**Background**

Builders of small machine tools need an AC servo motor, with its own position encoder, to turn a feed axis through a coupling or belt pulley. A maker of electric motors will build it, with its own casting, pressing and winding shops. Its presses deliver one blank a stroke, and it cannot bore an assembled housing in line.

**Goals**

- 0.9 kW: 3 N m continuously, up to 3,000 rpm.
- 12 N m for short accelerations.
- Torque varies by no more than 5% over a turn at rated current.
- At least 50,000 position counts a turn, and the rotor angle for commutation.
- The encoder can be replaced in the field without setting its angle again.
- The motor reports overheating to the control.
- 30,000 a year, at a middle price.

**Constraints**

- Machine seat: 110 H7 bore for a pilot 5 mm high, four M8 bolts on a 145 mm circle, flange 130 mm square.
- Shaft end: 1:10 taper, 28 mm long, 16 mm at its large end, which lies 18 mm ahead of the mounting face; 5 x 6.5 Woodruff key; M10 x 1.25 nut.
- Shaft load: 690 N radial, 36 mm ahead of the face, and 200 N axial either way. Bearings last 20,000 hours under it at a mean 1,000 rpm.
- Room: 225 mm behind the face, 110 mm above the axis at the connectors (without cable plugs or packing), elsewhere within the flange's square. Mass under 9 kg.
- Amplifier: 200 V supply; 5.5 A continuous, 20 A peak.
- Cable plugs: MIL-DTL-5015, insert 18-10 for power and 20-29 for signals.
- Coolant splash, IP65, air up to 40 °C.

The designer's answer:

**What the current has to buy**

At 3,000 rpm, 3 N m is 942 W, so torque and speed settle the power. The amplifier limits me to 5.5 A, and the middle price makes me look at ferrite before rare-earth magnets. With 225 mm behind the face I can afford ferrite's length.

The obvious rotor has ferrite arcs on its surface. At 78.8 mm diameter and 57 mm length, one of eight poles has π x 78.8 / 8 x 57 = 1,764 mm². Hot ferrite holds about 0.37 T, so even full cover and no air gap give only 0.65 mWb. Gaps between the arcs and a retaining band take a good part of that, and the arcs lie bare to the peak current's field. I stand flat blocks on edge between laminated poles instead. Two faces of 20 x 56.4 mm feed each pole: 2,256 mm², which at 0.275 T is 0.62 mWb.

The stator has 24 slots, one per pole and phase. Twelve coils of 42 turns put 168 turns in each phase. I estimate that 0.81 of the flux counts toward the fundamental, after the field's shape and the stepped rotor: 4.44 x 200 Hz x 168 x 0.62 mWb x 0.81 = 75 V a phase. At 4.6 A that makes 3 x 75 x 4.6 / 314 = 3.3 N m. Seal, bearings and iron take about 0.2, so the margin over 3 N m is thin. Two 0.71 mm wires in parallel carry 4.6 / 0.79 = 5.8 A/mm². Hot resistance is about 1.33 ohm a phase, so the copper loses 3 x 4.6² x 1.33 = 84 W.

Cogging repeats every slot, 15°. I split the rotor into three steps of 19 mm, 5° apart, which cancels its main part. The pole faces are also crowned, so the gap grows from 0.6 mm at the middle to 1.5 mm at the edge.

**Sheets that one stroke can make**

Loose poles would leak least flux, but that means eight small blanks for each of 114 layers. I hang the poles on 0.7 mm webs from an inner ring, so each sheet is one stamping. The price is leakage: a web saturated at 1.9 T passes 0.7 x 57 mm² x 1.9 T = 0.076 mWb. The outer steps share one sheet, turned over at the rear. The 80 mm slug from the stator's bore would yield a rotor sheet, but a press with one blank a stroke cannot use it, so the rotor has its own strip and wastes steel.

Eight 5 mm rods rivet the core between two 3 mm plates. Rods and plates are 304 stainless: the plates touch poles of both polarities, and plain steel would short them. The core is bonded to the shaft. At 12 N m the bond sees 12,000 / 13 = 923 N over π x 26 x 57 mm², or 0.2 MPa. A tab in a keyway fixes the angle.

**A housing without a sleeve**

An aluminium sleeve round the stack would fit magnetically: half a pole's flux at 1.5 T needs only 0.31 mWb / (57 mm x 1.5 T) = 3.6 mm of yoke. But it adds a large part and a joint in the heat's way. I make the sheets octagonal, 129 mm across flats, and let them be the housing. The corners take four M5 tie bolts, entered from the front and threaded 12 mm into the rear bracket. TIG seams, varnish and liquid gasket close the body.

Since I cannot bore the joined housing, two 5 mm spring pins centre each bracket on the stack. Each piece has its pin holes cut in the same set-up or die station as its bore. I expect the rotor to lie about 0.1 mm off centre at worst in the 0.6 mm gap; this needs measuring.

Both brackets are die-cast A380, as 30,000 a year pays for dies, with 0.6 mm left on machined faces. The rear die has one slide, for the power connector's pad.

**Bearings, and the rotor's way in**

The bearing centres are 107 mm apart, and the radial load sits 51.5 mm ahead of the front one. The front bearing takes 690 x 158.5 / 107 = 1,022 N and the rear 332 N. A 6205 locates the shaft. A 6204 floats behind it under a wave washer of about 130 N. With 330 N axial at worst, the 6205's equivalent load is 0.56 x 1,022 + 1.9 x 330 = 1,199 N. For 14 kN capacity that gives 1,590 million turns, or 26,000 hours at 1,000 rpm.

The shaft is 42CrMo4, with its seats and seal land ground. Its weakest place is the key seat. Counting only the 9.7 mm circle left under it, 12 N m makes 67 MPa of shear. Even trebled for the seat's notch that is 201 MPa, against about 300 MPa that this steel, quenched and tempered, bears in reversed torsion.

The rotor enters from the rear through an 80 mm bore, which the bearing holder then fills. The front bearing meets a lip in the bracket and stands 0.2 mm proud of its hub. A 74 mm retainer, which travels in with the rotor, is screwed up from the front and clamps it. The oil seal then covers those screws.

**An encoder that comes off**

A code disc on the motor shaft would save two bearings, but every exchange would mean centring it again. I give the encoder its own spindle and two 698 bearings, driven by a cross-slot coupling. One count in 65,536 is 0.096 mrad. Play of 0.02 mm at 9 mm radius would lose 23 counts, so spring leaves hold each lug against one wall of its slot. Keyway, slots and a flat on the disc fix the angle. A half turn is two whole electrical cycles, so either way round is right.

The glass disc has 1,024 lines, interpolated 64 times. Centring it within 0.005 mm leaves 2.5 counts of error at 20.5 mm radius. I estimate 90 °C at the board under rated load and 105 °C when the winding's thermostat opens, so its parts and connectors are all of the 125 °C grade. Those connectors cost more than common ones. The LED has an isolated can, because it seats on earthed metal.

The red cap is moulded PA6-GF30, with one slide for the signal connector's boss. Its O-ring is squeezed (2.5 - 1.85) / 2.5 = 26%, and steel sleeves carry the screws' clamp past the plastic. Two pegs, 2.4 mm long, locate it in holes 2.7 mm deep at the wall. Pegs of 3 mm would strike the holes' pointed ends and hold the rim 0.2 mm off its seat, and holes deep enough for them would leave only about 0.7 mm of metal over the coil space.

**Wires and order of work**

Power leads are soldered and laced while the 80 mm bore is open, then the rotor goes in between centres against the magnets' pull. Holder, coupling and encoder follow. The signal wires have a loop, so that the cap draws back far enough to reach the plugs. To change an encoder: cap off, two plugs, four screws.

**Check against the brief**

- 3 N m, 0.9 kW, 3,000 rpm: not shown. About 3.1 N m net at 4.6 A rests on an estimated flux. If the webs' 0.076 mWb must still come off it, 3 N m takes 3.2 / 0.63 = 5.1 A, within the amplifier's 5.5 A, and the copper loses 104 W. A field calculation must settle the flux before release, and a heat run the temperature. The back EMF, 75 x 1.73 = 130 V between phases, is below the 200 V supply.
- 12 N m: not shown at the estimated 18 A up to about 2,100 rpm, as the same leakage would ask for 12.2 / 0.63 = 19.4 A before saturation; the field calculation must cover this and the magnets' demagnetisation. Missed above that speed, where the supply voltage limits it. Fewer turns alone cannot cure this: 3,000 rpm would take 18 x 3,000 / 2,100 = 26 A, and the amplifier gives 20 A. So before release I must ask the buyer whether accelerations need 12 N m above 2,100 rpm. If they do, rare-earth magnets must replace the ferrite, with fewer turns and at a higher price; a longer stack may not be enough, since at about 90 g a millimetre the 1 kg left allows only 11 mm.
- Torque variation: estimated 2.5%; to be tested.
- Counts: met, 65,536. Commutation tracks are on the disc.
- Encoder exchange: met by the fixed angles; a spare's slot 0.02 mm off at 9 mm radius turns the commutation by 0.5° electrical, under 0.01% of torque. The PPSU leaves may relax with heat; to be tested.
- Overheating: met, a 130 °C thermostat reports through the encoder.
- Shaft loads: met; 690 N x 44 mm makes 23 MPa of bending at the circlip's groove, or 115 MPa with a notch factor of 5, against about 500 MPa in rotating bending. Bearing life: met at 26,000 hours by load; grease life when hot is to be tested.
- Room: met, 202 mm behind the face, 97 mm above the axis, 130 mm wide. Mass: met, 8 kg.
- Machine seat, shaft end and plugs: met, made to the given sizes.
- IP65 and 40 °C air: to be tested.
- Volume: the dies and moulds suit 30,000 a year. Price: not costed.

The model doesn't have the rare-earth magnets: their grade and size, and the turns to suit them, have still to be worked out.

design.py (build123d, millimetres) builds the pieces and their assembly, and ends with product, the parts list, where each made piece names the folder of its shop programs. Its other words: bodies: what moves as one, the first standing still; joins: how the copies of a body hold; joints: a tree, each at 0 in the pose drawn; flexible: thin and springy; couples: gears, screws, belts and cables; cables: drawn only; order: each copy with the way it comes from, and how far; show: about six seconds of the product at work; stands: false if it is held, hung or bolted down; mounted: what a wall, door or bench holds; part_of: the larger machine; in_place: wound, tied or threaded where it sits; carries: the load of its use; yearly: how many are made in a year; spec: the ratings, loads, sizes and flows of such a product; drives: what moves each axis; tolerances: datums, sizes and fits that matter, by piece. Part 1 of 3:

FILE: design.py
"""AC servo motor with optical encoder: 0.9 kW, 3 N m, 3,000 rpm, eight poles, 130 mm flange, taper shaft."""

from functools import cache
from math import copysign, cos, radians, sin, sqrt, tan

from build123d import *


# Motor pieces have z along the shaft toward its tip, y up, and z = 0 on the flange face.
# Rear pieces have z toward the cap, y up, and z = 0 on the rear bracket's back face.
STOCK = 0.6  # on the machined faces of die castings

# ---- Mounting face: 130 flange, 110 h7 pilot, four M8 bolts on a 145 circle
FLANGE, FLANGE_CLIP, FLANGE_PLATE, FLANGE_BOSS, FLANGE_BOSS_D = 130, 11, 7.5, 12, 19
PILOT_D, PILOT_H = 110, 5
MOUNT_PCD, MOUNT_D, MOUNT_SINK_D = 145, 9, 10.5
AXIS_HEIGHT = FLANGE / 2

# ---- Body: front bracket, bare stack and rear bracket, drawn together by four tie bolts
FRONT_L, STACK_L, REAR_L = 33.5, 57, 49
STACK_FRONT, STACK_REAR, BODY_END = -FRONT_L, -FRONT_L - STACK_L, -FRONT_L - STACK_L - REAR_L
BODY_DRAFT, BODY_CORNER_R = 1, 3
FRONT_PARTING, REAR_PARTING = -5.5, -19
ROOM_AF, ROOM_DRAFT, CORNER_WALL = 122, 1.1, 1.4  # room for the coil ends at the brackets' mouths
TIE_R, TIE_ANGLE, TIE_L, TIE_HOLE_D, TIE_SINK_D, TIE_SINK = 64, 67.5, 130, 5.5, 9, 6
TIE_THREAD = 12
NOTCH_R, NOTCH_AT, NOTCH_L = 7.5, 66.3, 9
PIN_D, PIN_L, PIN_HOLE, PIN_ANGLES = 5, 20, 7, (112.5, 292.5)  # two coiled spring pins centre each bracket on the stack and earth it
PIN_DRILL = (4.8, PIN_HOLE + 1)  # ahead of the reamer

# ---- Stator: 24 slots, single-layer winding with its ends in two tiers
SHEET = 0.5
STACK_AF, STACK_CORNER_R, BORE_D = 129, 69.1, 80
SLOTS, TOOTH_W, SLOT_MOUTH, SLOT_TIP, SLOT_IN, SLOT_OUT, SLOT_R = 24, 4.6, 2, 40.8, 41.7, 52.5, 1.5
SLOT_PITCH = 360 / SLOTS
LINER_T, LINER_OUT, WEDGE_T, WEDGE_LAP = 0.25, 3, 0.5, 3.2  # the liner's stand-out and the wedge's lap are the creepage to the iron
LINER_L = STACK_L + 2 * LINER_OUT
COIL_SPAN, FIRST_SLOT, TURNS = 3, 60, 42
OUTER_END = (52.7, 57, 3.5, 16.5)  # radii, and heights over the stack, of the coil ends
INNER_END = (45.5, 52.2, 11.5, 20)
KNEE_W, KNEE_TOP = 7.8, 11.2  # where the outer tier turns outward, under the inner one
PAPER_T, LACING = 0.25, (1.5, 0.6)  # phase insulation; width and thickness of the lacing
THERMOSTAT, THERMOSTAT_ANGLE = (7, 15, 3.5), 352.5

# ---- Rotor: eight ferrite spokes between laminated poles, in three steps that stand a third of a slot apart against cogging
POLES, ROTOR_D, CROWN_R, ROTOR_L, ROTOR_STEPS = 8, 78.8, 25.5, STACK_L, 3
STEP_L, SKEW = ROTOR_L / ROTOR_STEPS, SLOT_PITCH / ROTOR_STEPS
ROTOR_FRONT, ROTOR_REAR = STACK_FRONT, STACK_FRONT - ROTOR_L
MAGNET_IN, MAGNET_OUT, MAGNET_T, MAGNET_L, MAGNET_PLAY, HOOK_GAP = 17, 37, 10, STEP_L - 0.2, 0.08, 7
ROD_D, ROD_R, ROD_HEAD_D, ROD_HEAD = 5, 30, 8, 2
PLATE_D, PLATE_T, BALANCE_D = 74, 3, 6
CORE_BORE_D, BOND_GAP, PLATE_PRESS = 26, 0.04, 0.05  # the core is bonded to its seat, and its front plate pressed on a short land
CORE_SEAT_D, PLATE_LAND_D = CORE_BORE_D - BOND_GAP, CORE_BORE_D + PLATE_PRESS
KEYWAY_W, KEYWAY_FLOOR, TAB_PLAY = 4, 11.5, 0.04  # a tab on every sheet drives the shaft, and sets the poles to the encoder's slot

# ---- Bearings (bore, outside, width, inner ring's outside) and seals
FRONT_BEARING, REAR_BEARING, SMALL_BEARING = (25, 52, 15, 33.6), (20, 47, 14, 28.6), (8, 19, 6, 11.5)
K5 = 0.012  # interference of the inner rings
FRONT_BEARING_FACE = -8
FRONT_BEARING_BACK = FRONT_BEARING_FACE - FRONT_BEARING[2]
LIP_D, LIP_FACE, HUB_END = 44, -4.5, FRONT_BEARING_BACK + 0.2  # the bearing goes in from the rear, and the retainer draws it against the lip
RETAINER_D, RETAINER_T, RETAINER_R, RETAINER_SINK_D, RETAINER_SINK = 74, 4, 31.5, 8, -7
HUB_FACE_D = RETAINER_D + 1
SEAL_D, SEAL_FRONT, SEAL_BACK, SEAL_LAND_D = 78, 4.5, -2.5, 24
CIRCLIP_D, CIRCLIP_T, CIRCLIP_W = 23.9, 1.2, 1.3  # DIN 471 for a 25 shaft

# ---- Shaft: 1:10 taper from 16, Woodruff key seat, M10 x 1.25 tip
SHAFT_OUT, TAPER_D, TAPER_FROM, TAPER_TO = 58, 16, 18, 46
TAPER_END_D = TAPER_D - (TAPER_TO - TAPER_FROM) / 10
TIP_D, TIP_PITCH, TIP_THREAD = 10, 1.25, 10
FLARE_FROM, FLARE_TO, FLARE_R = 4.5, 16, 18.5
KEY_W, KEY_D, KEY_H, KEY_AT, KEY_DEPTH, KEY_ANGLE = 5, 16, 6.5, 36, 4.5, 202
KEY_SEAT_W = KEY_W - 0.03  # 5 P9, the tight seat of DIN 6888
COLLAR_D, NECK_D, DRIVE_D = 31, 25.6, 18
DRIVE_SLOT_W, DRIVE_SLOT_H, DRIVE_LEAD, SHAFT_END = 4, 5, 0.4, -4
CENTRE_FRONT_D, CENTRE_REAR_D = 4, 7.5

# ---- Rear bracket: pad for the power receptacle, bore for the bearing holder
PAD, PAD_TOP, PAD_BORE_D, PAD_BLEND = 36, 74, 28, 1.2
BACK_WALL, HOLDER_BORE_D, COLLAR_H = 4.5, 80, 8
HOLDER_SCREW_R, BOSS_H = 44, 12
EARTH_R, EARTH_ANGLE = 49, 125
LUG_T, LUG_REACH, LUG_BARREL, LOCK_T = 0.8, 12, 3.4, 0.8  # M4 ring terminal under a serrated washer
GROMMET_R, GROMMET_ANGLE, GROMMET_D = 46.5, 157.5, 5
PEG_R, PEG_D, PEG_H, PEG_ANGLES = 59.8, 3, 2.4, (180, 270)
CAP_THREAD, CAP_DRILL = 8.5, 11.5

# ---- Bearing holder
HOLDER_D, HOLDER_T, HOLDER_SPIGOT = 97, 7, 7
PILOT_LEAD = 0.6  # chamfer of a bore that takes a spigot: it clears the R0.4 at the spigot's root
REAR_BEARING_BACK, WAVE_GAP = -10, 2
REAR_BEARING_FACE = REAR_BEARING_BACK - REAR_BEARING[2]
HOLDER_NOSE = REAR_BEARING_FACE - 0.5
CREEP_RING_AT, CREEP_CORD, CREEP_GROOVE = -15, 1.5, (1.25, 2)  # an O-ring keeps the floating ring from creeping round; groove depth and width

# ---- Encoder
ENCODER_PILOT_D, ENCODER_PILOT_H, ENCODER_D = 40, 3.5, 74
EAR_R, EAR_T, EAR_ANGLES = 43.5, 4, (40, 140, 225, 315)
SPINDLE_HEAD, SPINDLE_BEARINGS, SPACER_L, SHIM_GAP, HUB_SEAT_D = 7, (8, 18), 4, 0.7, 6
BEARINGS_END = SPINDLE_BEARINGS[1] + SMALL_BEARING[2]
HUB_FROM, HUB_D, HUB_TO = BEARINGS_END + SHIM_GAP, 24, 31
DISC_D, DISC_BORE, DISC_T, DISC_AT, TRACK_R = 48, 12, 1.5, 28.5, 20.5
DISC_PLAY = 0.4  # room to centre the tracks on the spindle's axis before the bond sets
BOARD_D, BOARD_BORE, BOARD_T, BOARD_AT = 68, 14, 1.6, 32
BOARD_TOP = BOARD_AT + BOARD_T
POST_R, POST_ANGLES, POST_THREAD, POST_DRILL = 29.5, (35, 145, 270), 8, 10.5
STANDOFF_AF, STANDOFF_H, STANDOFF_STUD, STANDOFF_THREAD = 5.5, 6, 8, 4  # they lock the aligned board, and carry the cover
LED_D, LED_FLANGE_D, LED_SEAT, LED_SEAT_H, LED_SLOT = 4.7, 5.4, 20.5, 3.5, 4.4  # TO-46
SIGNAL_SOCKET, THERMOSTAT_SOCKET, LED_SOCKET = (27.5, 90, 7), (28, 180, 2), (28.5, 330, 2)  # radius, angle, ways
SOCKET_PITCH, SOCKET_ENDS, SOCKET_W, SOCKET_H, PLUG_H = 2, 6.1, 4, 5.6, 8  # Harwin Datamate L-Tek, single row, for 125 C
SOCKET_END_WALL, SOCKET_SIDE_WALL, SOCKET_FLOOR, SOCKET_KEY = 1.3, 0.5, 1.3, 0.75
COVER_WALL, COVER_TOP, COVER_SKIRT = 1.6, BOARD_TOP + STANDOFF_H, 4

# ---- Red cap with the boss for the signal receptacle
CAP_L, CAP_AF, CAP_WALL, CAP_DRAFT, RIM_AF, RIM_T = 62.5, 107, 2.7, 1, 129.3, 4.5
FLUTE_R, FLUTE_AT = 9.5, 61.6
CAP_SCREW_R, CAP_SCREW_ANGLE, CAP_BOSS_D, CAP_BOSS_H, LUG_H = 62.5, 67.5, 11, 8.2, 8
SIGNAL_BOSS, SIGNAL_AT, SIGNAL_TOP, SIGNAL_NECK, SIGNAL_POCKET = 40, 24.3, 70.5, 62.5, 31
INSERT_D, INSERT_L = 4, 5.7
CAP_RING_D, CAP_CORD, CAP_GROOVE = 109, 2.5, (1.85, 3.4)  # O-ring in the rim's face, squeezed 26%; groove depth and width
LIMITER_D, LIMITER_FLANGE_D, LIMITER_FLANGE = 6, 8.5, 0.8  # steel sleeves carry the screws' clamp past the plastic

# ---- MIL-DTL-5015 box receptacles: flange, hole pitch, thread, rear shell
POWER_SHELL, SIGNAL_SHELL = (35, 27, 28.6, 25.4), (38.1, 29.4, 31.75, 28.6)
SHELL_FLANGE, SHELL_FRONT, SHELL_REAR, CUP_L = 3.2, 19, 8, 5
POWER_PINS = [(4, 4), (4, -4), (-4, -4), (-4, 4)]  # pins A, B, C and D of insert 18-10, clockwise from its key
POWER_KEY = 90  # the power receptacle's key looks to the side, which brings each pin over its lead
GASKET_T, GASKET_FITTED = 1, 0.8

# ---- Label and packing
LABEL, LABEL_AT = (49, 53, 0.25), -61
TUBE_D, TUBE_L = 34, 40
DUST_CAP, DUST_CAP_H, DUST_CAP_WALL = 41.4, 22.5, 1
POUCH_W, POUCH_L, POUCH_H, POUCH_AT, POUCH_SKEW, FILM = 23, 44, 9.2, (-100, 8), -5, 0.2
TAPE_W, TAPE_ENDS, TAPE_TEETH = 18, (-29, 34), 9

# ---- ISO 4762 heads (across, key), tap drills and clearance holes
HEAD = {3: (5.5, 2.5), 4: (7, 3), 5: (8.5, 4)}
TAP_DRILL, CLEAR = {3: 2.5, 4: 3.3, 5: 4.2}, {3: 3.4, 4: 4.5, 5: 5.5}
DRILL_POINT = 140

UP = (Align.CENTER, Align.CENTER, Align.MIN)
DOWN = (Align.CENTER, Align.CENTER, Align.MAX)


def polar(r, angle):
    return r * cos(radians(angle)), r * sin(radians(angle))


def turned(u, v, angle):
    c, s = polar(1, angle)
    return u * c - v * s, u * s + v * c


def ring_of(r, start, count=4):
    return [polar(r, start + 360 * k / count) for k in range(count)]


def square_of(pitch):
    return [(x * pitch / 2, y * pitch / 2) for x, y in ((1, 1), (-1, 1), (-1, -1), (1, -1))]


def level(z):
    return Plane.XY.offset(z)


def upright(y, z):
    """The face of a connector pad: it looks along +y."""
    return Plane((0, y, z), x_dir=(1, 0, 0), z_dir=(0, 1, 0))


def slope(length, degrees):
    return abs(length) * tan(radians(degrees))


def mirrored(half):
    """A symmetric outline from its upper half."""
    return [*((p[0], -p[1], *p[2:]) for p in half if p[1]), *reversed(half)]


def outline(corners, plane=Plane.XY):
    """A sketch through corners (u, v) or (u, v, radius)."""
    with BuildSketch(plane) as sketch:
        Polygon(*(c[:2] for c in corners), align=None)
        for u, v, radius in (c for c in corners if len(c) > 2):
            fillet(sketch.vertices().sort_by_distance((u, v, 0))[0], radius)
    return sketch.sketch


def section(corners):
    """The half section (r, z) of a round body."""
    return outline(corners, Plane.XZ)


def octagon(across, z, corner=BODY_CORNER_R):
    return outline([(*p, corner) for p in ring_of(across / 2 / cos(radians(22.5)), 22.5, 8)], level(z))


def discs(points, d, plane):
    with BuildSketch(plane) as sketch:
        with Locations(*points):
            Circle(d / 2)
    return sketch.sketch


def rounded_square(side, corner, plane):
    return outline([(*p, corner) for p in square_of(side)], plane)


@cache
def blind_hole(d, depth, drill=None, drilled=None, sink=0.3):
    """A hole down from z = 0, sunk at its mouth: d to depth, then the drill's size to its shoulder and point."""
    drill, drilled = drill or d, drilled or depth
    step = [(d / 2, -depth), (drill / 2, -depth)] if drill < d else []
    point = drill / 2 / tan(radians(DRILL_POINT / 2))
    with BuildPart() as hole:
        revolve(section([(0, 0), (d / 2 + sink, 0), (d / 2, -sink), *step, (drill / 2, -drilled), (0, -drilled - point)]), Axis.Z)
    return hole.part


def tapped_hole(d, thread, drilled):
    return blind_hole(d, thread, TAP_DRILL[d], drilled)


# ================================================================ Housing


def coil_room(mouth, depth, ties, pins):
    """A bracket's inside: an even wall, with a boss in each corner that takes a bolt or a pin."""
    with BuildPart() as room:
        with BuildSketch(level(mouth)) as sketch:
            RegularPolygon(ROOM_AF / 2, 8, major_radius=False, rotation=22.5)
            for places, hole in ((ties, TIE_HOLE_D), (pins, PIN_D)):
                with Locations(*places):
                    Circle(hole / 2 + CORNER_WALL, mode=Mode.SUBTRACT)
            fillet(sketch.vertices(), 1.8)
        extrude(amount=depth, taper=ROOM_DRAFT)
        fillet(room.edges().group_by(Axis.Z)[-1], 0.8)
    return room.part


RETAINER_SCREWS, SEAL_SHOULDER_R = ring_of(RETAINER_R, 45), SEAL_D / 2 - 2


@cache
def front_casting():
    """The front bracket as it leaves the die, which parts at the flange's widest line."""
    ribs, ceiling, web, bearing_r = -8.5, -3.5, -9, FRONT_BEARING[1] / 2
    hub, shoulder = HUB_END - STOCK, FRONT_BEARING_FACE - STOCK
    square = outline([turned(FLANGE / 2, side * (FLANGE / 2 - FLANGE_CLIP), 90 * k) for k in range(4) for side in (-1, 1)], level(FRONT_PARTING))
    with BuildPart() as casting:
        # back of the flange: plate, coves to the body's slopes, bolt bosses
        extrude(square, FRONT_PARTING + FLANGE_PLATE, dir=(0, 0, -1))
        for angle in range(45, 360, 90):
            with BuildSketch(Plane.XZ.rotated((0, 0, angle))):
                with Locations((FLANGE / 2 - 2, -FLANGE_PLATE)):
                    Rectangle(4.9, 3, align=(Align.MIN, Align.MAX))
                with Locations((FLANGE / 2 + 2.9, -FLANGE_PLATE - 3)):
                    Circle(3, mode=Mode.SUBTRACT)
            extrude(amount=32, both=True)
        with PolarLocations(MOUNT_PCD / 2, 4, 45):
            with BuildPart(mode=Mode.PRIVATE) as boss:
                revolve(section([(0, FRONT_PARTING), (FLANGE_BOSS_D / 2 + 0.6, FRONT_PARTING), (FLANGE_BOSS_D / 2, -FLANGE_BOSS, 1.5), (0, -FLANGE_BOSS)]), Axis.Z)
            add(boss.part)
        extrude(square, -FLANGE_BOSS, taper=4, mode=Mode.INTERSECT)
        # flange, with a swelling round each tie bolt's head; pilot; body
        extrude(square, STOCK - FRONT_PARTING, taper=8)
        extrude(discs(ring_of(TIE_R, TIE_ANGLE), 11.6, level(FRONT_PARTING)), STOCK - FRONT_PARTING, taper=2)
        with Locations((0, 0, STOCK)):
            Cone(PILOT_D / 2 + STOCK, PILOT_D / 2 + STOCK - 0.2, PILOT_H, align=UP)
        extrude(octagon(FLANGE, FRONT_PARTING), STACK_FRONT - STOCK - FRONT_PARTING, taper=BODY_DRAFT)
        # room for the coil ends, reaching up into the pilot
        with BuildPart(mode=Mode.SUBTRACT):
            add(coil_room(STACK_FRONT - STOCK, FRONT_L + STOCK + ceiling, ring_of(TIE_R, TIE_ANGLE), [polar(TIE_R, a) for a in PIN_ANGLES]))
            revolve(section([(40, ceiling - 2), (53, ceiling - 2), (53, ceiling), (51, ceiling, 1.5), (50.6, 1, 1.5), (40, 1)]), Axis.Z)
            revolve(section([(0, 2), (46, 2), (46, 1), (43.2, 1, 1.5), (42.6, web, 2), (bearing_r + 4.8, web, 2), (bearing_r + 4.1, hub, 1), (0, hub)]), Axis.Z, mode=Mode.SUBTRACT)
        # seats for the tie bolts' heads, and cored leads of the bolt holes
        extrude(discs(ring_of(TIE_R - 1, TIE_ANGLE), TIE_SINK_D + 2, level(ceiling + 1)), -TIE_SINK - 4 - ceiling, taper=3)
        extrude(discs(ring_of(TIE_R, TIE_ANGLE), TIE_HOLE_D - 0.6, level(FRONT_PARTING)), -7, taper=3, mode=Mode.SUBTRACT)
        extrude(discs(ring_of(TIE_R, TIE_ANGLE), TIE_SINK_D - 1.4, level(FRONT_PARTING)), FLANGE_PLATE, taper=-3.5, mode=Mode.SUBTRACT)
        extrude(discs(ring_of(MOUNT_PCD / 2, 45), MOUNT_D - 1.5, level(FRONT_PARTING)), FLANGE_PLATE, both=True, taper=-3.5, mode=Mode.SUBTRACT)
        # eight ribs, and bosses for the retainer's screws
        with BuildSketch(level(ribs)):
            with PolarLocations(52, 8):
                Rectangle(21, 2.4)
        extrude(amount=ceiling + 1 - ribs, taper=-2)
        with BuildSketch(level(ceiling + 1)):
            with PolarLocations(47, 8):
                Rectangle(10, 2.4 + 2 * slope(ceiling + 1 - ribs, 2))
        extrude(amount=4.5, taper=-2)
        extrude(discs(RETAINER_SCREWS, 10, level(web + 1)), hub - web - 1, taper=2.5)
        # cored bores for seal, lip and bearing
        revolve(section([(0, PILOT_H + 1), (SEAL_D / 2 - 0.5, PILOT_H + 1), (SEAL_D / 2 - 0.9, SEAL_BACK + STOCK), (SEAL_SHOULDER_R, SEAL_BACK + STOCK), (SEAL_SHOULDER_R - 0.3, LIP_FACE, 1),
                         (LIP_D / 2 + 0.3, LIP_FACE), (LIP_D / 2, shoulder), (bearing_r - 0.9, shoulder, 1), (bearing_r - 0.3, hub), (0, hub)]), Axis.Z, mode=Mode.SUBTRACT)
    return casting.part


# The turned bore (r, z) for the oil seal, H8
SEAL_BORE = [(SEAL_D / 2 + 0.5, PILOT_H), (SEAL_D / 2, PILOT_H - 0.5), (SEAL_D / 2, SEAL_BACK), (SEAL_SHOULDER_R - 1, SEAL_BACK)]


def make_front_bracket():
    with BuildPart() as bracket:
        add(front_casting())
        revolve(section([(0, PILOT_H + 2), (90, PILOT_H + 2), (90, 0), (PILOT_D / 2, 0), (PILOT_D / 2, PILOT_H - 0.5), (PILOT_D / 2 - 0.5, PILOT_H),
                         *SEAL_BORE, (0, SEAL_BACK)]), Axis.Z, mode=Mode.SUBTRACT)
        split(bisect_by=level(STACK_FRONT), keep=Keep.TOP)
        with Locations(*ring_of(MOUNT_PCD / 2, 45)):
            CounterSinkHole(MOUNT_D / 2, MOUNT_SINK_D / 2, FLANGE_BOSS + 1, 90)
        with Locations(*ring_of(TIE_R, TIE_ANGLE)):
            CounterBoreHole(TIE_HOLE_D / 2, TIE_SINK_D / 2, TIE_SINK, FRONT_L + 1)
        extrude(discs([(0, 0)], HUB_FACE_D, level(HUB_END)), -2 * STOCK, mode=Mode.SUBTRACT)
        with Locations(Pos(Z=HUB_END) * Rot(X=180)):
            CounterSinkHole(FRONT_BEARING[1] / 2, FRONT_BEARING[1] / 2 + PILOT_LEAD, FRONT_BEARING_FACE - HUB_END, 90)
        with Locations(*[(*p, LIP_FACE) for p in RETAINER_SCREWS]):
            CounterBoreHole(CLEAR[4] / 2, RETAINER_SINK_D / 2, LIP_FACE - RETAINER_SINK, LIP_FACE - HUB_END + 1)
        with Locations(*[Pos(*polar(TIE_R, a), STACK_FRONT) * Rot(X=180) for a in PIN_ANGLES]):
            add(blind_hole(PIN_D, PIN_HOLE, *PIN_DRILL), mode=Mode.SUBTRACT)
    return bracket.part


REAR_TIES = ring_of(TIE_R, 180 - TIE_ANGLE)
REAR_PINS = [polar(TIE_R, 180 - a) for a in PIN_ANGLES]
CAP_SCREWS = ring_of(CAP_SCREW_R, CAP_SCREW_ANGLE)
HOLDER_SCREWS = ring_of(HOLDER_SCREW_R, 0)
EARTH_AT, GROMMET_AT = polar(EARTH_R, EARTH_ANGLE), polar(GROMMET_R, GROMMET_ANGLE)
PEGS = [polar(PEG_R, a) for a in PEG_ANGLES]
PAD_THREAD, PAD_DRILL = 7, 9


@cache
def pad_core():
    """The side core that opens the power pad."""
    with BuildPart() as core:
        extrude(discs([(0, 0)], PAD_BORE_D + 0.1, upright(PAD_TOP + STOCK, REAR_PARTING)), -22, taper=2)
    return core.part


@cache
def rear_room():
    """The inside of the rear bracket with its collar, ribs and bosses: what the main core forms."""
    mouth, bore = -REAR_L - STOCK, HOLDER_BORE_D / 2
    with BuildPart() as room:
        add(coil_room(mouth, -mouth - BACK_WALL, REAR_TIES, REAR_PINS))
        revolve(section([(0, 0), (bore + 7, 0), (bore + 7, -BACK_WALL), (bore + 4.3, -BACK_WALL, 1.5), (bore + 4, -COLLAR_H, 1), (0, -COLLAR_H)]), Axis.Z, mode=Mode.SUBTRACT)
        extrude(discs(CAP_SCREWS, 8.6, level(-BACK_WALL + 1)), BACK_WALL - CAP_DRILL - 3.5, taper=3, mode=Mode.SUBTRACT)
        extrude(discs(HOLDER_SCREWS, 10, level(-BACK_WALL + 1)), BACK_WALL - 1 - BOSS_H, taper=3, mode=Mode.SUBTRACT)
        extrude(discs([EARTH_AT], 10, level(-BACK_WALL + 1)), BACK_WALL - 1 - BOSS_H - STOCK, taper=3, mode=Mode.SUBTRACT)
        extrude(discs([GROMMET_AT], 10, level(-BACK_WALL + 1)), BACK_WALL - 1 - COLLAR_H - 0.5, taper=3, mode=Mode.SUBTRACT)
        extrude(discs(ring_of(NOTCH_AT, 180 - TIE_ANGLE), 2 * NOTCH_R + 7.4, level(-BACK_WALL + 1)), BACK_WALL - NOTCH_L - 4.5, taper=3, mode=Mode.SUBTRACT)
        with BuildSketch(level(-BACK_WALL + 1)):
            with PolarLocations(52.5, 4, 45):
                Rectangle(21, 3.4)
        extrude(amount=-4, taper=3, mode=Mode.SUBTRACT)
        revolve(section([(0, -BOSS_H - 1), (bore - 0.25, -BOSS_H - 1), (bore - 0.9, STOCK), (0, STOCK)]), Axis.Z)
    return room.part


def rear_half(length):
    """The outside on one side of the parting, with its half of the pad blended into the top flat."""
    reach = -copysign(PAD / 2, length)
    with BuildPart() as half:
        extrude(octagon(FLANGE, REAR_PARTING), length, taper=BODY_DRAFT)
        extrude(outline([(PAD / 2 + 0.1, 0), (PAD / 2 - 0.3, reach, 2), (0.3 - PAD / 2, reach, 2), (-0.1 - PAD / 2, 0)], upright(PAD_TOP + STOCK, REAR_PARTING)), 13, dir=(0, -1, 0))
        foot = half.edges().filter_by_position(Axis.Y, FLANGE / 2 - 1, FLANGE / 2 - 0.05).filter_by_position(Axis.X, -PAD / 2 - 0.5, PAD / 2 + 0.5)
        fillet(foot.filter_by_position(Axis.Z, REAR_PARTING - PAD / 2 - 0.1, REAR_PARTING + PAD / 2 + 0.1), PAD_BLEND)
    return half.part


@cache
def rear_casting():
    """The rear bracket as it leaves the die, which parts through the middle of the power pad."""
    with BuildPart() as casting:
        add([rear_half(STOCK - REAR_PARTING), rear_half(-REAR_L - STOCK - REAR_PARTING)])
        extrude(discs(ring_of(NOTCH_AT, 180 - TIE_ANGLE), 2 * NOTCH_R, level(-NOTCH_L)), NOTCH_L + 1, taper=-3, mode=Mode.SUBTRACT)
        extrude(discs(CAP_SCREWS, TAP_DRILL[4] - 0.2, level(STOCK)), -9, taper=2.5, mode=Mode.SUBTRACT)  # cored leads
        extrude(discs(REAR_TIES, TAP_DRILL[5] - 0.2, level(-NOTCH_L)), -10, taper=3, mode=Mode.SUBTRACT)
        add(rear_room(), mode=Mode.SUBTRACT)
        add(pad_core(), mode=Mode.SUBTRACT)
    return casting.part


def make_rear_bracket():
    with BuildPart() as bracket:
        add(rear_casting())
        split(bisect_by=level(0), keep=Keep.BOTTOM)
        split(bisect_by=level(-REAR_L), keep=Keep.TOP)
        split(bisect_by=upright(PAD_TOP, 0), keep=Keep.BOTTOM)
        CounterSinkHole(HOLDER_BORE_D / 2, HOLDER_BORE_D / 2 + PILOT_LEAD, BOSS_H + 1, 90)
        extrude(discs(REAR_TIES, 5, level(-NOTCH_L)), -TIE_THREAD - 2, mode=Mode.SUBTRACT)
        with Locations(*[Pos(*p, -REAR_L) * Rot(X=180) for p in REAR_TIES]):
            add(blind_hole(TIE_HOLE_D, REAR_L - NOTCH_L - TIE_THREAD), mode=Mode.SUBTRACT)
        with Locations(*[Pos(*p, -REAR_L) * Rot(X=180) for p in REAR_PINS]):
            add(blind_hole(PIN_D, PIN_HOLE, *PIN_DRILL), mode=Mode.SUBTRACT)
        extrude(discs([EARTH_AT], 12, level(-BOSS_H)), -1, mode=Mode.SUBTRACT)
        with Locations(*HOLDER_SCREWS, EARTH_AT):
            CounterSinkHole(2, 2.3, BOSS_H + 1, 90)
        with Locations(GROMMET_AT):
            CounterSinkHole(GROMMET_D / 2, GROMMET_D / 2 + 0.3, BOSS_H, 90)
        with Locations(*CAP_SCREWS):
            add(tapped_hole(4, CAP_THREAD, CAP_DRILL), mode=Mode.SUBTRACT)
        with Locations(*PEGS):
            add(blind_hole(TAP_DRILL[4], PEG_H + 0.3), mode=Mode.SUBTRACT)
        with Locations(*[upright(PAD_TOP, REAR_PARTING).location * Pos(p) for p in square_of(POWER_SHELL[1])]):
            add(tapped_hole(3, PAD_THREAD, PAD_DRILL), mode=Mode.SUBTRACT)
    return bracket.part


def cap_outline(z, inset=0):
    """The cap's fluted octagon at height z; inset gives the inside of its wall."""
    grow = slope(CAP_L - z, CAP_DRAFT) - inset
    with BuildSketch(level(z)) as sketch:
        RegularPolygon(CAP_AF / 2 + grow, 8, major_radius=False, rotation=22.5)
        with PolarLocations(FLUTE_AT, 8, 22.5):
            Circle(FLUTE_R - grow, mode=Mode.SUBTRACT)
        fillet(sketch.vertices(), 1.2 + slope(CAP_L - z, CAP_DRAFT))
    return sketch.sketch


@cache
def cap_room():
    """What the main core forms in the cap."""
    with BuildPart() as room:
        loft([cap_outline(0, CAP_WALL), cap_outline(CAP_L - CAP_WALL, CAP_WALL)], ruled=True)
        fillet(room.edges().group_by(Axis.Z)[-1], 1)
        with BuildSketch():  # the wall follows the neck where it fills the two top flutes
            Polygon((-29, 43), (29, 43), (20.6, 51.5), (-20.6, 51.5), align=None)
            with Locations(polar(CAP_SCREW_R, CAP_SCREW_ANGLE), polar(CAP_SCREW_R, CAP_SCREW_ANGLE + 45)):
                Circle(CAP_BOSS_D / 2 + CAP_WALL + 0.5, mode=Mode.SUBTRACT)
            Circle(CAP_RING_D / 2 - 1.5, mode=Mode.INTERSECT)
        extrude(amount=SIGNAL_AT + SIGNAL_BOSS / 2 - CAP_WALL, taper=CAP_DRAFT)
        with BuildSketch():  # under the signal boss it reaches to the O-ring's groove
            Circle(CAP_RING_D / 2 - 1.3)
            with Locations((0, 50)):
                Rectangle(50, 12, mode=Mode.INTERSECT)
        extrude(amount=LUG_H - CAP_WALL, taper=CAP_DRAFT)
    return room.part


@cache
def signal_pocket():
    """What the side core forms in the signal boss: the way for the leads, and four insert holes."""
    top, corners = upright(SIGNAL_TOP, SIGNAL_AT), square_of(SIGNAL_SHELL[1])
    with BuildPart() as pocket:
        with BuildSketch(top) as mouth:
            Rectangle(SIGNAL_POCKET, SIGNAL_POCKET + 2)
            with Locations(*corners):
                Circle(4.6, mode=Mode.SUBTRACT)
            fillet(mouth.vertices(), 1)
        extrude(amount=-22, taper=0.7)
        extrude(discs(corners, INSERT_D, top), -INSERT_L - 0.8)
        extrude(discs(corners, CLEAR[3] + 0.3, top), -17.3, taper=0.7)
    return pocket.part


def make_cap():
    half, lugs = SIGNAL_BOSS / 2, ring_of(CAP_SCREW_R, CAP_SCREW_ANGLE + 45)
    with BuildPart() as cap:
        loft([cap_outline(RIM_T - 1), cap_outline(CAP_L)], ruled=True)
        fillet(cap.edges().group_by(Axis.Z)[-1], 1)
        # signal boss on a neck that fills the two top flutes, hollowed each side for the screwdriver
        extrude(rounded_square(SIGNAL_BOSS + 0.4, 3.2, upright(SIGNAL_TOP - 21, SIGNAL_AT)), 21, taper=0.6)
        neck = [(-27, 44), (27, 44), (27.2, 49), (half + 0.7, 53.6), (half + 0.7, SIGNAL_NECK - 3), (-half - 0.7, SIGNAL_NECK - 3), (-half - 0.7, 53.6), (-27.2, 49)]
        extrude(outline(neck, level(RIM_T - 1)), SIGNAL_AT + half - RIM_T + 1.4, taper=0.6)
        for place, foot in ((CAP_SCREWS[0], CAP_BOSS_H), (lugs[0], LUG_H)):
            extrude(discs([place], CAP_BOSS_D + 0.6, level(foot)), CAP_L - foot, taper=-0.7, mode=Mode.SUBTRACT)
        # rim with four screw bosses and four cored lugs
        with BuildPart():
            extrude(octagon(RIM_AF + 1, 0), RIM_T)
            extrude(discs(CAP_SCREWS, CAP_BOSS_D + 0.4, level(0)), CAP_BOSS_H, taper=1.5)
            extrude(discs(ring_of(CAP_SCREW_R + 0.5, CAP_SCREW_ANGLE + 45), 15, level(0)), LUG_H, taper=1.5)
            with BuildSketch():
                with PolarLocations(57, 8, 22.5):
                    Rectangle(12, 7)
            extrude(amount=LUG_H - 0.5, taper=1.5)
            extrude(octagon(RIM_AF, 0), CAP_BOSS_H, taper=1.5, mode=Mode.INTERSECT)
        # two gussets on each free flat
        for angle in (0, 45, 135, 180, 225, 270, 315):
            for side in (-9, 9):
                plane = Plane.XZ.rotated((0, 0, angle)).offset(side)
                loft([outline([(CAP_AF / 2, RIM_T - 1), (CAP_AF / 2 + reach + 1, RIM_T - 1), (CAP_AF / 2, RIM_T + reach)], plane.offset(across))
                      for across, reach in ((-0.9, 0.5), (-0.6, 6.5), (0.6, 6.5), (0.9, 0.5))], ruled=True)
        extrude(discs(PEGS, PEG_D + 0.1, level(0)), -PEG_H, taper=2)
        add(cap_room(), mode=Mode.SUBTRACT)
        add(signal_pocket(), mode=Mode.SUBTRACT)
        extrude(discs(CAP_SCREWS, LIMITER_D, level(0)), CAP_BOSS_H, mode=Mode.SUBTRACT)
        (depth, width), inner = CAP_GROOVE, CAP_RING_D / 2 - 0.1  # groove for the O-ring
        revolve(section([(inner, 0), (inner + width + 0.1, 0), (inner + width, depth, 0.3), (inner + 0.1, depth, 0.3)]), Axis.Z, mode=Mode.SUBTRACT)
        with BuildSketch() as cores:  # lugs and the foot of the signal boss are cored from the rim's face, outside the O-ring
            with Locations((0, 58.5)):
                Rectangle(35, 8)
            Circle(inner + width + 1.2, mode=Mode.SUBTRACT)
            fillet(cores.vertices(), 0.8)
            with Locations(*ring_of(CAP_SCREW_R + 0.5, CAP_SCREW_ANGLE + 45)):
                Circle(3.4)
        extrude(amount=LUG_H - CAP_WALL - 0.3, taper=1.5, mode=Mode.SUBTRACT)
    return cap.part


# ================================================================ Stator


def slot_side(u, inset=0):
    """Half the width of a slot at radius u, between parallel teeth."""
    return u * tan(radians(SLOT_PITCH / 2)) - (TOOTH_W / 2 + inset) / cos(radians(SLOT_PITCH / 2))


SLOT = mirrored([(BORE_D / 2 - 1, SLOT_MOUTH / 2), (SLOT_TIP, SLOT_MOUTH / 2), (SLOT_IN, slot_side(SLOT_IN), 0.3), (SLOT_OUT, slot_side(SLOT_OUT), SLOT_R)])
STACK_CORNER = sqrt(STACK_CORNER_R**2 - (STACK_AF / 2) ** 2)
STACK_OUTLINE = [(*turned(STACK_AF / 2, side * STACK_CORNER, 45 * k), 1) for k in range(8) for side in (-1, 1)]
STACK_PINS = [polar(TIE_R, a) for a in PIN_ANGLES]


def make_stator_lamination():
    with BuildPart() as lamination:
        with BuildSketch():
            add(outline(STACK_OUTLINE))
            Circle(BORE_D / 2, mode=Mode.SUBTRACT)
            with PolarLocations(0, SLOTS):
                add(outline(SLOT), mode=Mode.SUBTRACT)
            with Locations(*ring_of(TIE_R, TIE_ANGLE)):
                Circle(TIE_HOLE_D / 2, mode=Mode.SUBTRACT)
            with Locations(*STACK_PINS):
                Circle(PIN_D / 2, mode=Mode.SUBTRACT)
        extrude(amount=SHEET)
    return lamination.part


# ================================================================ Shaft and seal

CIRCLIP_GROOVE = (FRONT_BEARING_FACE + CIRCLIP_W, FRONT_BEARING_FACE)
PLATE_FRONT, PLATE_REAR = ROTOR_FRONT + PLATE_T, ROTOR_REAR - PLATE_T
SHAFT_REAR, REAR_SHOULDER, REAR_SEAT_END = BODY_END - SHAFT_END, BODY_END - REAR_BEARING_FACE, BODY_END - REAR_BEARING_BACK - 1
FRONT_SEAT_D, REAR_SEAT_D = FRONT_BEARING[0] + K5, REAR_BEARING[0] + K5
KEY_CENTRE = (TAPER_D - (KEY_AT - TAPER_FROM) / 10) / 2 - KEY_DEPTH + KEY_D / 2
# Half sections (r, z) from each end toward the collar
SHAFT_TIP = [(TIP_D / 2 - 1, SHAFT_OUT), (TIP_D / 2, SHAFT_OUT - 1), (TIP_D / 2, TAPER_TO), (TAPER_END_D / 2 - 0.3, TAPER_TO), (TAPER_END_D / 2 + 0.015, TAPER_TO - 0.3),
             (TAPER_D / 2, TAPER_FROM), (TAPER_D / 2, FLARE_TO)]
SHAFT_JOURNAL = [(SEAL_LAND_D / 2, FLARE_FROM), (SEAL_LAND_D / 2, SEAL_BACK - 1), (FRONT_SEAT_D / 2, SEAL_BACK - 2), (FRONT_SEAT_D / 2, FRONT_BEARING_BACK),
                 (COLLAR_D / 2 - 0.5, FRONT_BEARING_BACK), (COLLAR_D / 2, FRONT_BEARING_BACK - 0.5)]
SHAFT_TAIL = [(DRIVE_D / 2 - 0.5, SHAFT_REAR), (DRIVE_D / 2, SHAFT_REAR + 0.5), (DRIVE_D / 2, REAR_SEAT_END - 1), (REAR_SEAT_D / 2, REAR_SEAT_END), (REAR_SEAT_D / 2, REAR_SHOULDER),
              (NECK_D / 2 - 0.3, REAR_SHOULDER), (NECK_D / 2, REAR_SHOULDER + 0.3), (NECK_D / 2, PLATE_REAR - 2), (CORE_SEAT_D / 2, PLATE_REAR - 1),
              (CORE_SEAT_D / 2, ROTOR_FRONT - 0.1), (PLATE_LAND_D / 2, ROTOR_FRONT + 0.4), (PLATE_LAND_D / 2, PLATE_FRONT), (COLLAR_D / 2 - 0.3, PLATE_FRONT), (COLLAR_D / 2, PLATE_FRONT + 0.3)]
KEYWAY = (REAR_SHOULDER - 1, ROTOR_FRONT + 0.3)
DRIVE_SLOT = [(side * u, v) for side in (1, -1) for u, v in ((DRIVE_SLOT_W / 2 + DRIVE_LEAD, 0), (DRIVE_SLOT_W / 2, DRIVE_LEAD), (DRIVE_SLOT_W / 2, DRIVE_SLOT_H))[::side]]


def centre_depth(d):
    return d / 2 / tan(radians(30))


def make_shaft():
    with BuildPart() as shaft:
        with BuildSketch(Plane.XZ):
            with BuildLine():
                Polyline((0, SHAFT_OUT - centre_depth(CENTRE_FRONT_D)), (CENTRE_FRONT_D / 2, SHAFT_OUT), *SHAFT_TIP)
                RadiusArc(SHAFT_TIP[-1], SHAFT_JOURNAL[0], -FLARE_R)
                Polyline(*SHAFT_JOURNAL, *reversed(SHAFT_TAIL), (CENTRE_REAR_D / 2, SHAFT_REAR), (0, SHAFT_REAR + centre_depth(CENTRE_REAR_D)),
                         (0, SHAFT_OUT - centre_depth(CENTRE_FRONT_D)))
            make_face()
            with Locations((CIRCLIP_D / 2, CIRCLIP_GROOVE[1])):
                Rectangle(2, CIRCLIP_W, align=Align.MIN, mode=Mode.SUBTRACT)
        revolve(axis=Axis.Z)
        with Locations((KEY_CENTRE, 0, KEY_AT)):
            Cylinder(KEY_D / 2, KEY_SEAT_W, rotation=(90, 0, 0), mode=Mode.SUBTRACT)
        with BuildSketch(upright(KEYWAY_FLOOR, (KEYWAY[0] + KEYWAY[1]) / 2)):  # for the rotor sheets' tabs, square to the encoder's slot
            SlotCenterToCenter(KEYWAY[1] - KEYWAY[0], KEYWAY_W, rotation=90)
        extrude(amount=3, mode=Mode.SUBTRACT)
        extrude(outline(DRIVE_SLOT, Plane.YZ.shift_origin((0, 0, SHAFT_REAR))), DRIVE_D, both=True, mode=Mode.SUBTRACT)  # drives the encoder
    return shaft.part


def make_oil_seal():
    r, lip, h = SEAL_D / 2, SEAL_LAND_D / 2, SEAL_FRONT - SEAL_BACK
    with BuildPart() as seal:
        revolve(section([(r + 0.15, 0), (r + 0.15, h - 0.6), (r - 0.6, h), (r - 2.5, h), (r - 2.8, h - 0.3), (32.5, h - 0.3, 1), (29.5, h - 2.6, 2), (24.3, h - 2.6), (24, h - 2.3),
                         (18.5, h - 2.3, 0.5), (18, 1.4, 0.8), (15, 1.4, 0.8), (14.6, h - 2.3, 0.5), (lip + 0.8, h - 2.3), (lip - 0.4, 3.4), (lip + 1, 0), (19.5, 0), (20, 3),
                         (30, 3), (33, 5.2), (r - 2.2, 5.2), (r - 2.2, 0)]), Axis.Z)
    return seal.part


# ================================================================ Receptacles, label and packing

SIGNAL_PINS = [*ring_of(9.6, 90, 11), *ring_of(4.8, 90, 5), (0, 0)]  # insert 20-29


def receptacle(shell, pins, pin_d):
    """A box receptacle, standing on the underside of its flange."""
    flange, pitch, thread, rear = shell
    top = SHELL_FLANGE + SHELL_FRONT
    with BuildPart() as body:
        extrude(rounded_square(flange, 3.5, Plane.XY), SHELL_FLANGE)
        with Locations(*square_of(pitch)):
            Hole(1.6)
        revolve(section([(0, -SHELL_REAR), (rear / 2 - 0.5, -SHELL_REAR), (rear / 2, 0.5 - SHELL_REAR), (rear / 2, 1), (thread / 2 - 1, 1), (thread / 2 - 1, SHELL_FLANGE + 3),
                         (thread / 2, SHELL_FLANGE + 4), (thread / 2, top - 1), (thread / 2 - 1, top), (thread / 2 - 2.4, top), (thread / 2 - 2.4, 6), (0, 6)]), Axis.Z)
        with Locations((0, thread / 2 - 2.4, 6)):  # key
            Box(2.2, 2.4, SHELL_FRONT - 5, align=UP)
        with Locations(*[(*p, 6) for p in pins]):
            Cylinder(pin_d / 2, 13, align=UP)
        with Locations(*[(*p, -SHELL_REAR) for p in pins]):  # solder cups
            Cylinder(pin_d / 2 + 0.5, CUP_L, align=DOWN)
    return body.part


def make_power_receptacle():
    return receptacle(POWER_SHELL, POWER_PINS, 2.4)


def make_signal_receptacle():
    return receptacle(SIGNAL_SHELL, SIGNAL_PINS, 1.6)


def gasket(shell):
    flange, pitch, _, rear = shell
    with BuildPart() as sheet:
        extrude(rounded_square(flange, 3.5, Plane.XY), GASKET_T)
        Hole(rear / 2 + 0.1)
        with Locations(*square_of(pitch)):
            Hole(1.6)
    return sheet.part


def make_power_gasket():
    return gasket(POWER_SHELL)


def make_signal_gasket():
    return gasket(SIGNAL_SHELL)


LABEL_OUTLINE = [(x * LABEL[0], y * LABEL[1], 2) for x, y in square_of(1)]


def make_label():
    with BuildPart() as label:
        extrude(outline(LABEL_OUTLINE), LABEL[2])
    return label.part


def make_paper_tube():
    with BuildPart() as tube:
        Cylinder(TUBE_D / 2, TUBE_L, align=UP)
        Hole(POWER_SHELL[2] / 2 - 0.03)
    return tube.part


@cache
def dust_cap_room():
    """The inside of the dust cap, less the sleeve that grips the receptacle's thread."""
    grip, top = SIGNAL_SHELL[2] / 2 - 0.2, DUST_CAP_H - DUST_CAP_WALL
    with BuildPart() as room:
        extrude(rounded_square(DUST_CAP - 2 * DUST_CAP_WALL, 2.5, Plane.XY), top, taper=0.7)
        revolve(section([(grip + 0.4, top - 9), (grip + 1.2, top - 9), (grip + 1.35, top + 0.5), (grip - 0.1, top + 0.5), (grip - 0.1, top - 0.3), (grip, top - 0.5), (grip, top - 3), (grip + 0.1, top - 8.5)]),
                Axis.Z, mode=Mode.SUBTRACT)
    return room.part


def make_dust_cap():
    with BuildPart() as cap:
        extrude(rounded_square(DUST_CAP, 3.5, Plane.XY), DUST_CAP_H, taper=0.7)
        fillet(cap.edges().group_by(Axis.Z)[-1], 0.8)
        add(dust_cap_room(), mode=Mode.SUBTRACT)
    return cap.part


def pouch_section(y, height, inset=0):
    """Across the pouch, which lies on z = 0 with its length along y."""
    half, lean, round_ = POUCH_W / 2 - inset, 2.2 * height / POUCH_H, height / 4
    return outline([(-half, inset), (half, inset), (half - lean, height - inset, round_ - inset / 2), (lean - half, height - inset, round_ - inset / 2)], Plane.XZ.offset(-y))


def make_pouch():
    rows = [(-POUCH_L / 2, 1.2), (3 - POUCH_L / 2, POUCH_H), (TAPE_W / 2 + 0.5, POUCH_H), (POUCH_L / 2 - 2, 5), (POUCH_L / 2, 1.2)]
    with BuildPart() as pouch:
        loft([pouch_section(y, h) for y, h in rows], ruled=True)
        loft([pouch_section(y + 0.3 * (abs(y) > POUCH_L / 2 - 4), h, FILM) for y, h in rows], ruled=True, mode=Mode.SUBTRACT)
    return pouch.part


def make_tape():
    half, foot = POUCH_W / 2, 0.3
    under = [(TAPE_ENDS[0], foot), (-half - 6, foot), (2.5 - half, POUCH_H), (half - 2.5, POUCH_H), (half + 10, -foot), (TAPE_ENDS[1], -foot)]
    with BuildPart() as tape:
        extrude(outline([*under, *((x, z + FILM) for x, z in reversed(under))], Plane.XZ), TAPE_W / 2, both=True)
        with BuildSketch():  # the end that the dispenser's saw tore
            with Locations((TAPE_ENDS[0], 0)), GridLocations(0, TAPE_W / TAPE_TEETH, 1, TAPE_TEETH):
                Rectangle(1.2, 1.2, rotation=45)
        extrude(amount=1, mode=Mode.SUBTRACT)
    return tape.part


def cap_screw(d, length):
    across, key = HEAD[d]
    with BuildPart() as screw:
        revolve(section([(0, -length), (0.38 * d, -length), (d / 2, 0.12 * d - length), (d / 2, 0), (across / 2, 0), (across / 2, 0.9 * d), (across / 2 - 0.08 * d, d), (0, d)]), Axis.Z)
        with BuildSketch(level(d)):
            RegularPolygon(key / 2, 6, major_radius=False)
        extrude(amount=-0.55 * d, mode=Mode.SUBTRACT)
    return screw.part


def o_ring(bore, cord):
    with BuildPart() as ring:
        Torus((bore + cord) / 2, cord / 2)
    return ring.part


def make_limiter():
    with BuildPart() as sleeve:
        Cylinder(LIMITER_D / 2, CAP_BOSS_H, align=DOWN)
        chamfer(sleeve.edges().group_by(Axis.Z)[0], 0.3)
        Cylinder(LIMITER_FLANGE_D / 2, LIMITER_FLANGE, align=UP)
        Hole(CLEAR[4] / 2)
    return sleeve.part


# ================================================================ Winding

LINER_GAP, LINER_FROM, WEDGE_FROM = 0.02, SLOT_IN + 0.3, SLOT_IN - 0.1

WEDGE_TO = LINER_FROM + WEDGE_LAP
LINED, WEDGED = 2 * LINER_GAP + LINER_T, 3 * LINER_GAP + LINER_T + WEDGE_T  # what the liner takes of each side of a slot, alone and with the wedge's leg


def slot_point(u, inset, *corner):
    return u, slot_side(u, inset), *corner


def slot_floor(inset):
    return slot_point(SLOT_OUT - inset, inset, SLOT_R - inset)


def make_slot_liner():
    with BuildPart() as liner:
        extrude(outline(mirrored([slot_point(LINER_FROM, LINER_GAP), slot_floor(LINER_GAP)])), LINER_L / 2, both=True)
        extrude(outline(mirrored([slot_point(SLOT_IN, LINER_GAP + LINER_T), slot_floor(LINER_GAP + LINER_T)])), LINER_L / 2, both=True, mode=Mode.SUBTRACT)
    return liner.part


WEDGE = mirrored([slot_point(WEDGE_FROM, LINED, 0.8), slot_point(WEDGE_TO, LINED), slot_point(WEDGE_TO, LINED + WEDGE_T), slot_point(WEDGE_FROM + WEDGE_T, LINED + WEDGE_T, 0.3)])


def make_slot_wedge():
    """A channel under the tooth tips, whose legs lie inside the liner's."""
    with BuildPart() as wedge:
        extrude(outline(WEDGE), LINER_L / 2, both=True)
    return wedge.part


COIL_SIDE = mirrored([slot_point(WEDGE_FROM + WEDGE_T + LINER_GAP, WEDGED, 0.5), slot_point(WEDGE_TO + 0.05, WEDGED), slot_point(WEDGE_TO + 0.5, LINED), slot_floor(LINED)])


def coil(end):
    """Two sides in their slots, joined by an arc at each end of the stack. The turns of two 0.71 wires are drawn as one bundle"""
    r0, r1, low, high = end
    half, outward = COIL_SPAN * SLOT_PITCH / 2, r0 > SLOT_OUT
    with BuildPart() as bundle:
        with BuildSketch():
            with PolarLocations(0, 2, -half, 2 * half, endpoint=True):
                add(outline(COIL_SIDE))
        extrude(amount=STACK_L / 2 + (KNEE_TOP if outward else high) - 2.5)
        arc = [(r, STACK_L / 2 + z, 1.5) for r, z in ((r0, low), (r1, low), (r1, high), (r0, high))]
        revolve(outline(arc, Plane.XZ.rotated((0, 0, -half - 5.3))), Axis.Z, 2 * half + 10.6)
        if outward:  # the outer tier is pressed outward, clear of the inner tier's sides
            for angle in (-half, half):
                knee = [(INNER_END[0], low + 0.3), (r1 - 1.5, low + 0.3), (r1 - 1.5, KNEE_TOP), (INNER_END[0], KNEE_TOP, 1.5)]
                extrude(outline([(r, STACK_L / 2 + z, *corner) for r, z, *corner in knee], Plane.XZ.rotated((0, 0, angle))), KNEE_W / 2, both=True)
        mirror(about=Plane.XY)
    return bundle.part


def make_outer_coil():
    return coil(OUTER_END)


def make_inner_coil():
    return coil(INNER_END)


# The pieces on the coil ends have z = 0 on the stack's face, and x between two coils of the outer tier
TIER = SLOTS // 4
BAND_R, BAND_FROM, BAND_TO, BAND_SEAM = INNER_END[1] + 0.15, LINER_OUT + 0.3, INNER_END[3], 1
BAND_NOTCH, BAND_NOTCH_TOP = 24, KNEE_TOP + 0.1  # degrees; each notch straddles two knees
PAD_IN, PAD_HALF = 43, 17
PHASE_PAD = mirrored([(PAD_IN / cos(radians(PAD_HALF)), 0, PAD_IN - 3), polar(PAD_IN, PAD_HALF), polar(INNER_END[1] - 0.1, PAD_HALF), ((INNER_END[1] - 0.1) / cos(radians(PAD_HALF)), 0, INNER_END[1] - 3)])


def make_phase_band():
    """It stands between the two tiers, all round."""
    def wall(low, high, start):
        return outline([(BAND_R, low), (BAND_R + PAPER_T, low), (BAND_R + PAPER_T, high), (BAND_R, high)], Plane.XZ.rotated((0, 0, start)))

    with BuildPart() as band:
        revolve(wall(BAND_NOTCH_TOP, BAND_TO, BAND_SEAM / 2), Axis.Z, 360 - BAND_SEAM)
        for k in range(TIER):
            revolve(wall(BAND_FROM, BAND_NOTCH_TOP, 360 / TIER * k + BAND_NOTCH / 2), Axis.Z, 360 / TIER - BAND_NOTCH)
    return band.part


def make_phase_pad():
    """It lies on two knees of the outer tier, under the inner coil that crosses them."""
    with BuildPart() as pad:
        extrude(outline(PHASE_PAD), PAPER_T)
    return pad.part


def make_lacing():
    """A hitch round both tiers at each crossing, and the run from one to the next."""
    (width, thick), out = LACING, OUTER_END[1]
    bundle = [(BAND_R - 0.3, BAND_FROM - 0.05, 1), (out, BAND_FROM - 0.05, 1.5), (out, OUTER_END[3] + 0.3, 1.5), (BAND_R + 0.8, INNER_END[3], 0.5), (INNER_END[0] + 0.2, INNER_END[3], 1),
              (PAD_IN - 0.3, KNEE_TOP, 0.5)]
    with BuildSketch(Plane.XZ) as loop:
        add(outline(bundle))
        offset(amount=thick)
        add(outline(bundle), mode=Mode.SUBTRACT)
    with BuildPart() as hitch:
        extrude(loop.sketch, width / 2, both=True)
    with BuildPart() as lacing:
        revolve(section([(out + 0.05, KNEE_TOP - width), (out + thick - 0.05, KNEE_TOP - width), (out + thick - 0.05, KNEE_TOP), (out + 0.05, KNEE_TOP)]), Axis.Z)
        with PolarLocations(0, 2 * TIER, SLOT_PITCH):
            add(hitch.part)
    return lacing.part


def make_thermostat():
    with BuildPart() as case:
        Box(*THERMOSTAT, align=UP)
        fillet(case.edges().filter_by(Axis.Y), 1)
    return case.part


def make_stack_pin():
    """Drawn as fitted; it is 5.25 across when free."""
    with BuildPart() as pin:
        Cylinder(PIN_D / 2, PIN_L, align=UP)
        chamfer(pin.edges().filter_by(GeomType.CIRCLE), 0.5)
        Hole(1.5)
    return pin.part


def make_earth_lug():
    with BuildPart() as lug:
        Cylinder(4, LUG_T, align=UP)
        with Locations((5, 0, 0)):
            Box(6, 3, LUG_T, align=UP)
        with Locations((LUG_REACH - 3, 0, LUG_BARREL / 2 + 0.1)):
            Cylinder(LUG_BARREL / 2, 6, rotation=(0, 90, 0))
        Hole(2.15)
    return lug.part


def make_lock_washer():
    with BuildPart() as washer:
        Cylinder(4, LOCK_T, align=UP)
        Hole(2.15)
    return washer.part


def make_grommet():
    r = GROMMET_D / 2 + 0.1
    with BuildPart() as grommet:
        revolve(section([(1.5, 2.5), (3.6, 2.5, 0.8), (3.6, 0), (r, 0), (r, -COLLAR_H), (r - 0.5, -COLLAR_H - 1.5), (1.5, -COLLAR_H - 1.5)]), Axis.Z)
    return grommet.part


# ================================================================ Rotor

POLE_PITCH = 360 / POLES
ROTOR_FLAT = (ROTOR_D / 2 - CROWN_R) * cos(radians(POLE_PITCH / 2)) + CROWN_R
ROTOR_OUTLINE = [(*p, CROWN_R) for p in ring_of(ROTOR_FLAT / cos(radians(POLE_PITCH / 2)), POLE_PITCH / 2, POLES)]
RODS = ring_of(ROD_R, POLE_PITCH / 2, POLES)
ROD_HOLE, BALANCE_HOLES = ROD_D + 0.1, ring_of(ROD_R, 90, POLES)
TAB_W, TAB_TIP = KEYWAY_W - TAB_PLAY, KEYWAY_FLOOR + 0.2
# The window of one magnet: outer hooks, inner hooks, and a flux barrier. The poles hang on webs of 0.7 from an inner ring instead of lying loose
WINDOW_IN, WINDOW_OUT, WINDOW_SIDE = MAGNET_IN - MAGNET_PLAY, MAGNET_OUT + MAGNET_PLAY, MAGNET_T / 2 + MAGNET_PLAY
MAGNET_WINDOW = mirrored([(ROTOR_D / 2 + 1, HOOK_GAP / 2), (WINDOW_OUT, HOOK_GAP / 2), (WINDOW_OUT, WINDOW_SIDE), (WINDOW_IN, WINDOW_SIDE),
                          (WINDOW_IN, 3.8), (16.2, 3.8, 0.3), (15.5, 6.04, 0.3), (13.9, 5.37, 0.4), (15.3, 0, 12)])


def rotor_sheet(skew):
    """Its poles stand skew degrees off its rod holes and tab, which are the same in all sheets."""
    with BuildPart() as lamination:
        with BuildSketch():
            add(outline(ROTOR_OUTLINE), rotation=skew)
            with PolarLocations(0, POLES, skew):
                add(outline(MAGNET_WINDOW), mode=Mode.SUBTRACT)
            with Locations(*RODS):
                Circle(ROD_HOLE / 2, mode=Mode.SUBTRACT)
            Circle(CORE_BORE_D / 2, mode=Mode.SUBTRACT)
            with Locations((0, TAB_TIP + 1)):
                RectangleRounded(TAB_W, 2, 0.3)
        extrude(amount=SHEET)
    return lamination.part


def make_rotor_lamination():
    return rotor_sheet(0)


def make_offset_rotor_lamination():
    """For the front step, and turned over for the rear one."""
    return rotor_sheet(SKEW)


def make_magnet():
    with BuildPart() as magnet:
        Box(MAGNET_OUT - MAGNET_IN, MAGNET_T, MAGNET_L, align=UP)
        chamfer(magnet.edges(), 0.4)
    return magnet.part


def make_end_plate():
    with BuildPart() as plate:
        Cylinder(PLATE_D / 2, PLATE_T, align=UP)
        with Locations(*RODS):
            Hole(ROD_HOLE / 2)
        with Locations(*BALANCE_HOLES):
            Hole(BALANCE_D / 2)
        with Locations((0, 0, PLATE_T)):
            CounterSinkHole(CORE_BORE_D / 2, CORE_BORE_D / 2 + 0.5, counter_sink_angle=90)
    return plate.part


def make_balance_weight():
    with BuildPart() as plug:
        Cylinder(BALANCE_D / 2, PLATE_T, align=UP)
        chamfer(plug.edges().filter_by(GeomType.CIRCLE), 0.3)
    return plug.part


ROD_GRIP = ROTOR_L + 2 * PLATE_T
ROD_MADE_HEAD = [(0, ROD_HEAD), (ROD_HEAD_D / 2 - 0.6, ROD_HEAD), (ROD_HEAD_D / 2, ROD_HEAD - 0.6), (ROD_HEAD_D / 2, 0), (ROD_D / 2, 0)]


def make_rotor_rod():
    """Drawn as riveted."""
    with BuildPart() as rod:
        revolve(section([*ROD_MADE_HEAD, (ROD_D / 2, -ROD_GRIP), (0.75 * ROD_D, -ROD_GRIP), (0.75 * ROD_D, -ROD_GRIP - 1.2), (0.65 * ROD_D, -ROD_GRIP - ROD_HEAD), (0, -ROD_GRIP - ROD_HEAD)]), Axis.Z)
    return rod.part


# ================================================================ Bearings and what holds them


def inner_ring(bearing):
    bore, _, width, shoulder = bearing
    with BuildPart() as ring:
        Cylinder(shoulder / 2, width, align=UP)
        Hole(bore / 2)
    return ring.part


def outer_ring(bearing):
    _, outside, width, shoulder = bearing
    with BuildPart() as ring:
        Cylinder(outside / 2, width, align=UP)
        chamfer(ring.edges().filter_by(GeomType.CIRCLE), 0.3)
        Hole(shoulder / 2 + 0.03)
    return ring.part


def make_retainer():
    with BuildPart() as retainer:
        Cylinder(RETAINER_D / 2, RETAINER_T, align=UP)
        Hole(LIP_D / 2)
        with Locations(*[(*p, RETAINER_T) for p in RETAINER_SCREWS]):
            CounterSinkHole(2, 2.3, counter_sink_angle=90)
    return retainer.part


def make_circlip():
    with BuildPart() as clip:
        with BuildSketch():
            with Locations((-0.6, 0)):
                Circle(CIRCLIP_D / 2 + 2.4)
            with Locations((14.1, 2.7), (14.1, -2.7)):
                Circle(2.2)
                Circle(1, mode=Mode.SUBTRACT)
            Circle(CIRCLIP_D / 2, mode=Mode.SUBTRACT)
            with Locations((14, 0)):
                Rectangle(8, 1.4, mode=Mode.SUBTRACT)
        extrude(amount=CIRCLIP_T)
    return clip.part


def wave_spring(bore, outside, strip, waves, gap, preload):
    """A single waved turn with a gap, standing preload into each of its seats."""
    swing, count = (gap - strip) / 2 + preload, 12 * waves
    with BuildPart() as spring:
        loft([outline([(r, gap / 2 + swing * sin(radians(waves * a)) + z) for r, z in ((bore / 2, -strip / 2), (outside / 2, -strip / 2), (outside / 2, strip / 2), (bore / 2, strip / 2))],
                      Plane.XZ.rotated((0, 0, a))) for a in (4 + 352 * k / count for k in range(count + 1))])
    return spring.part
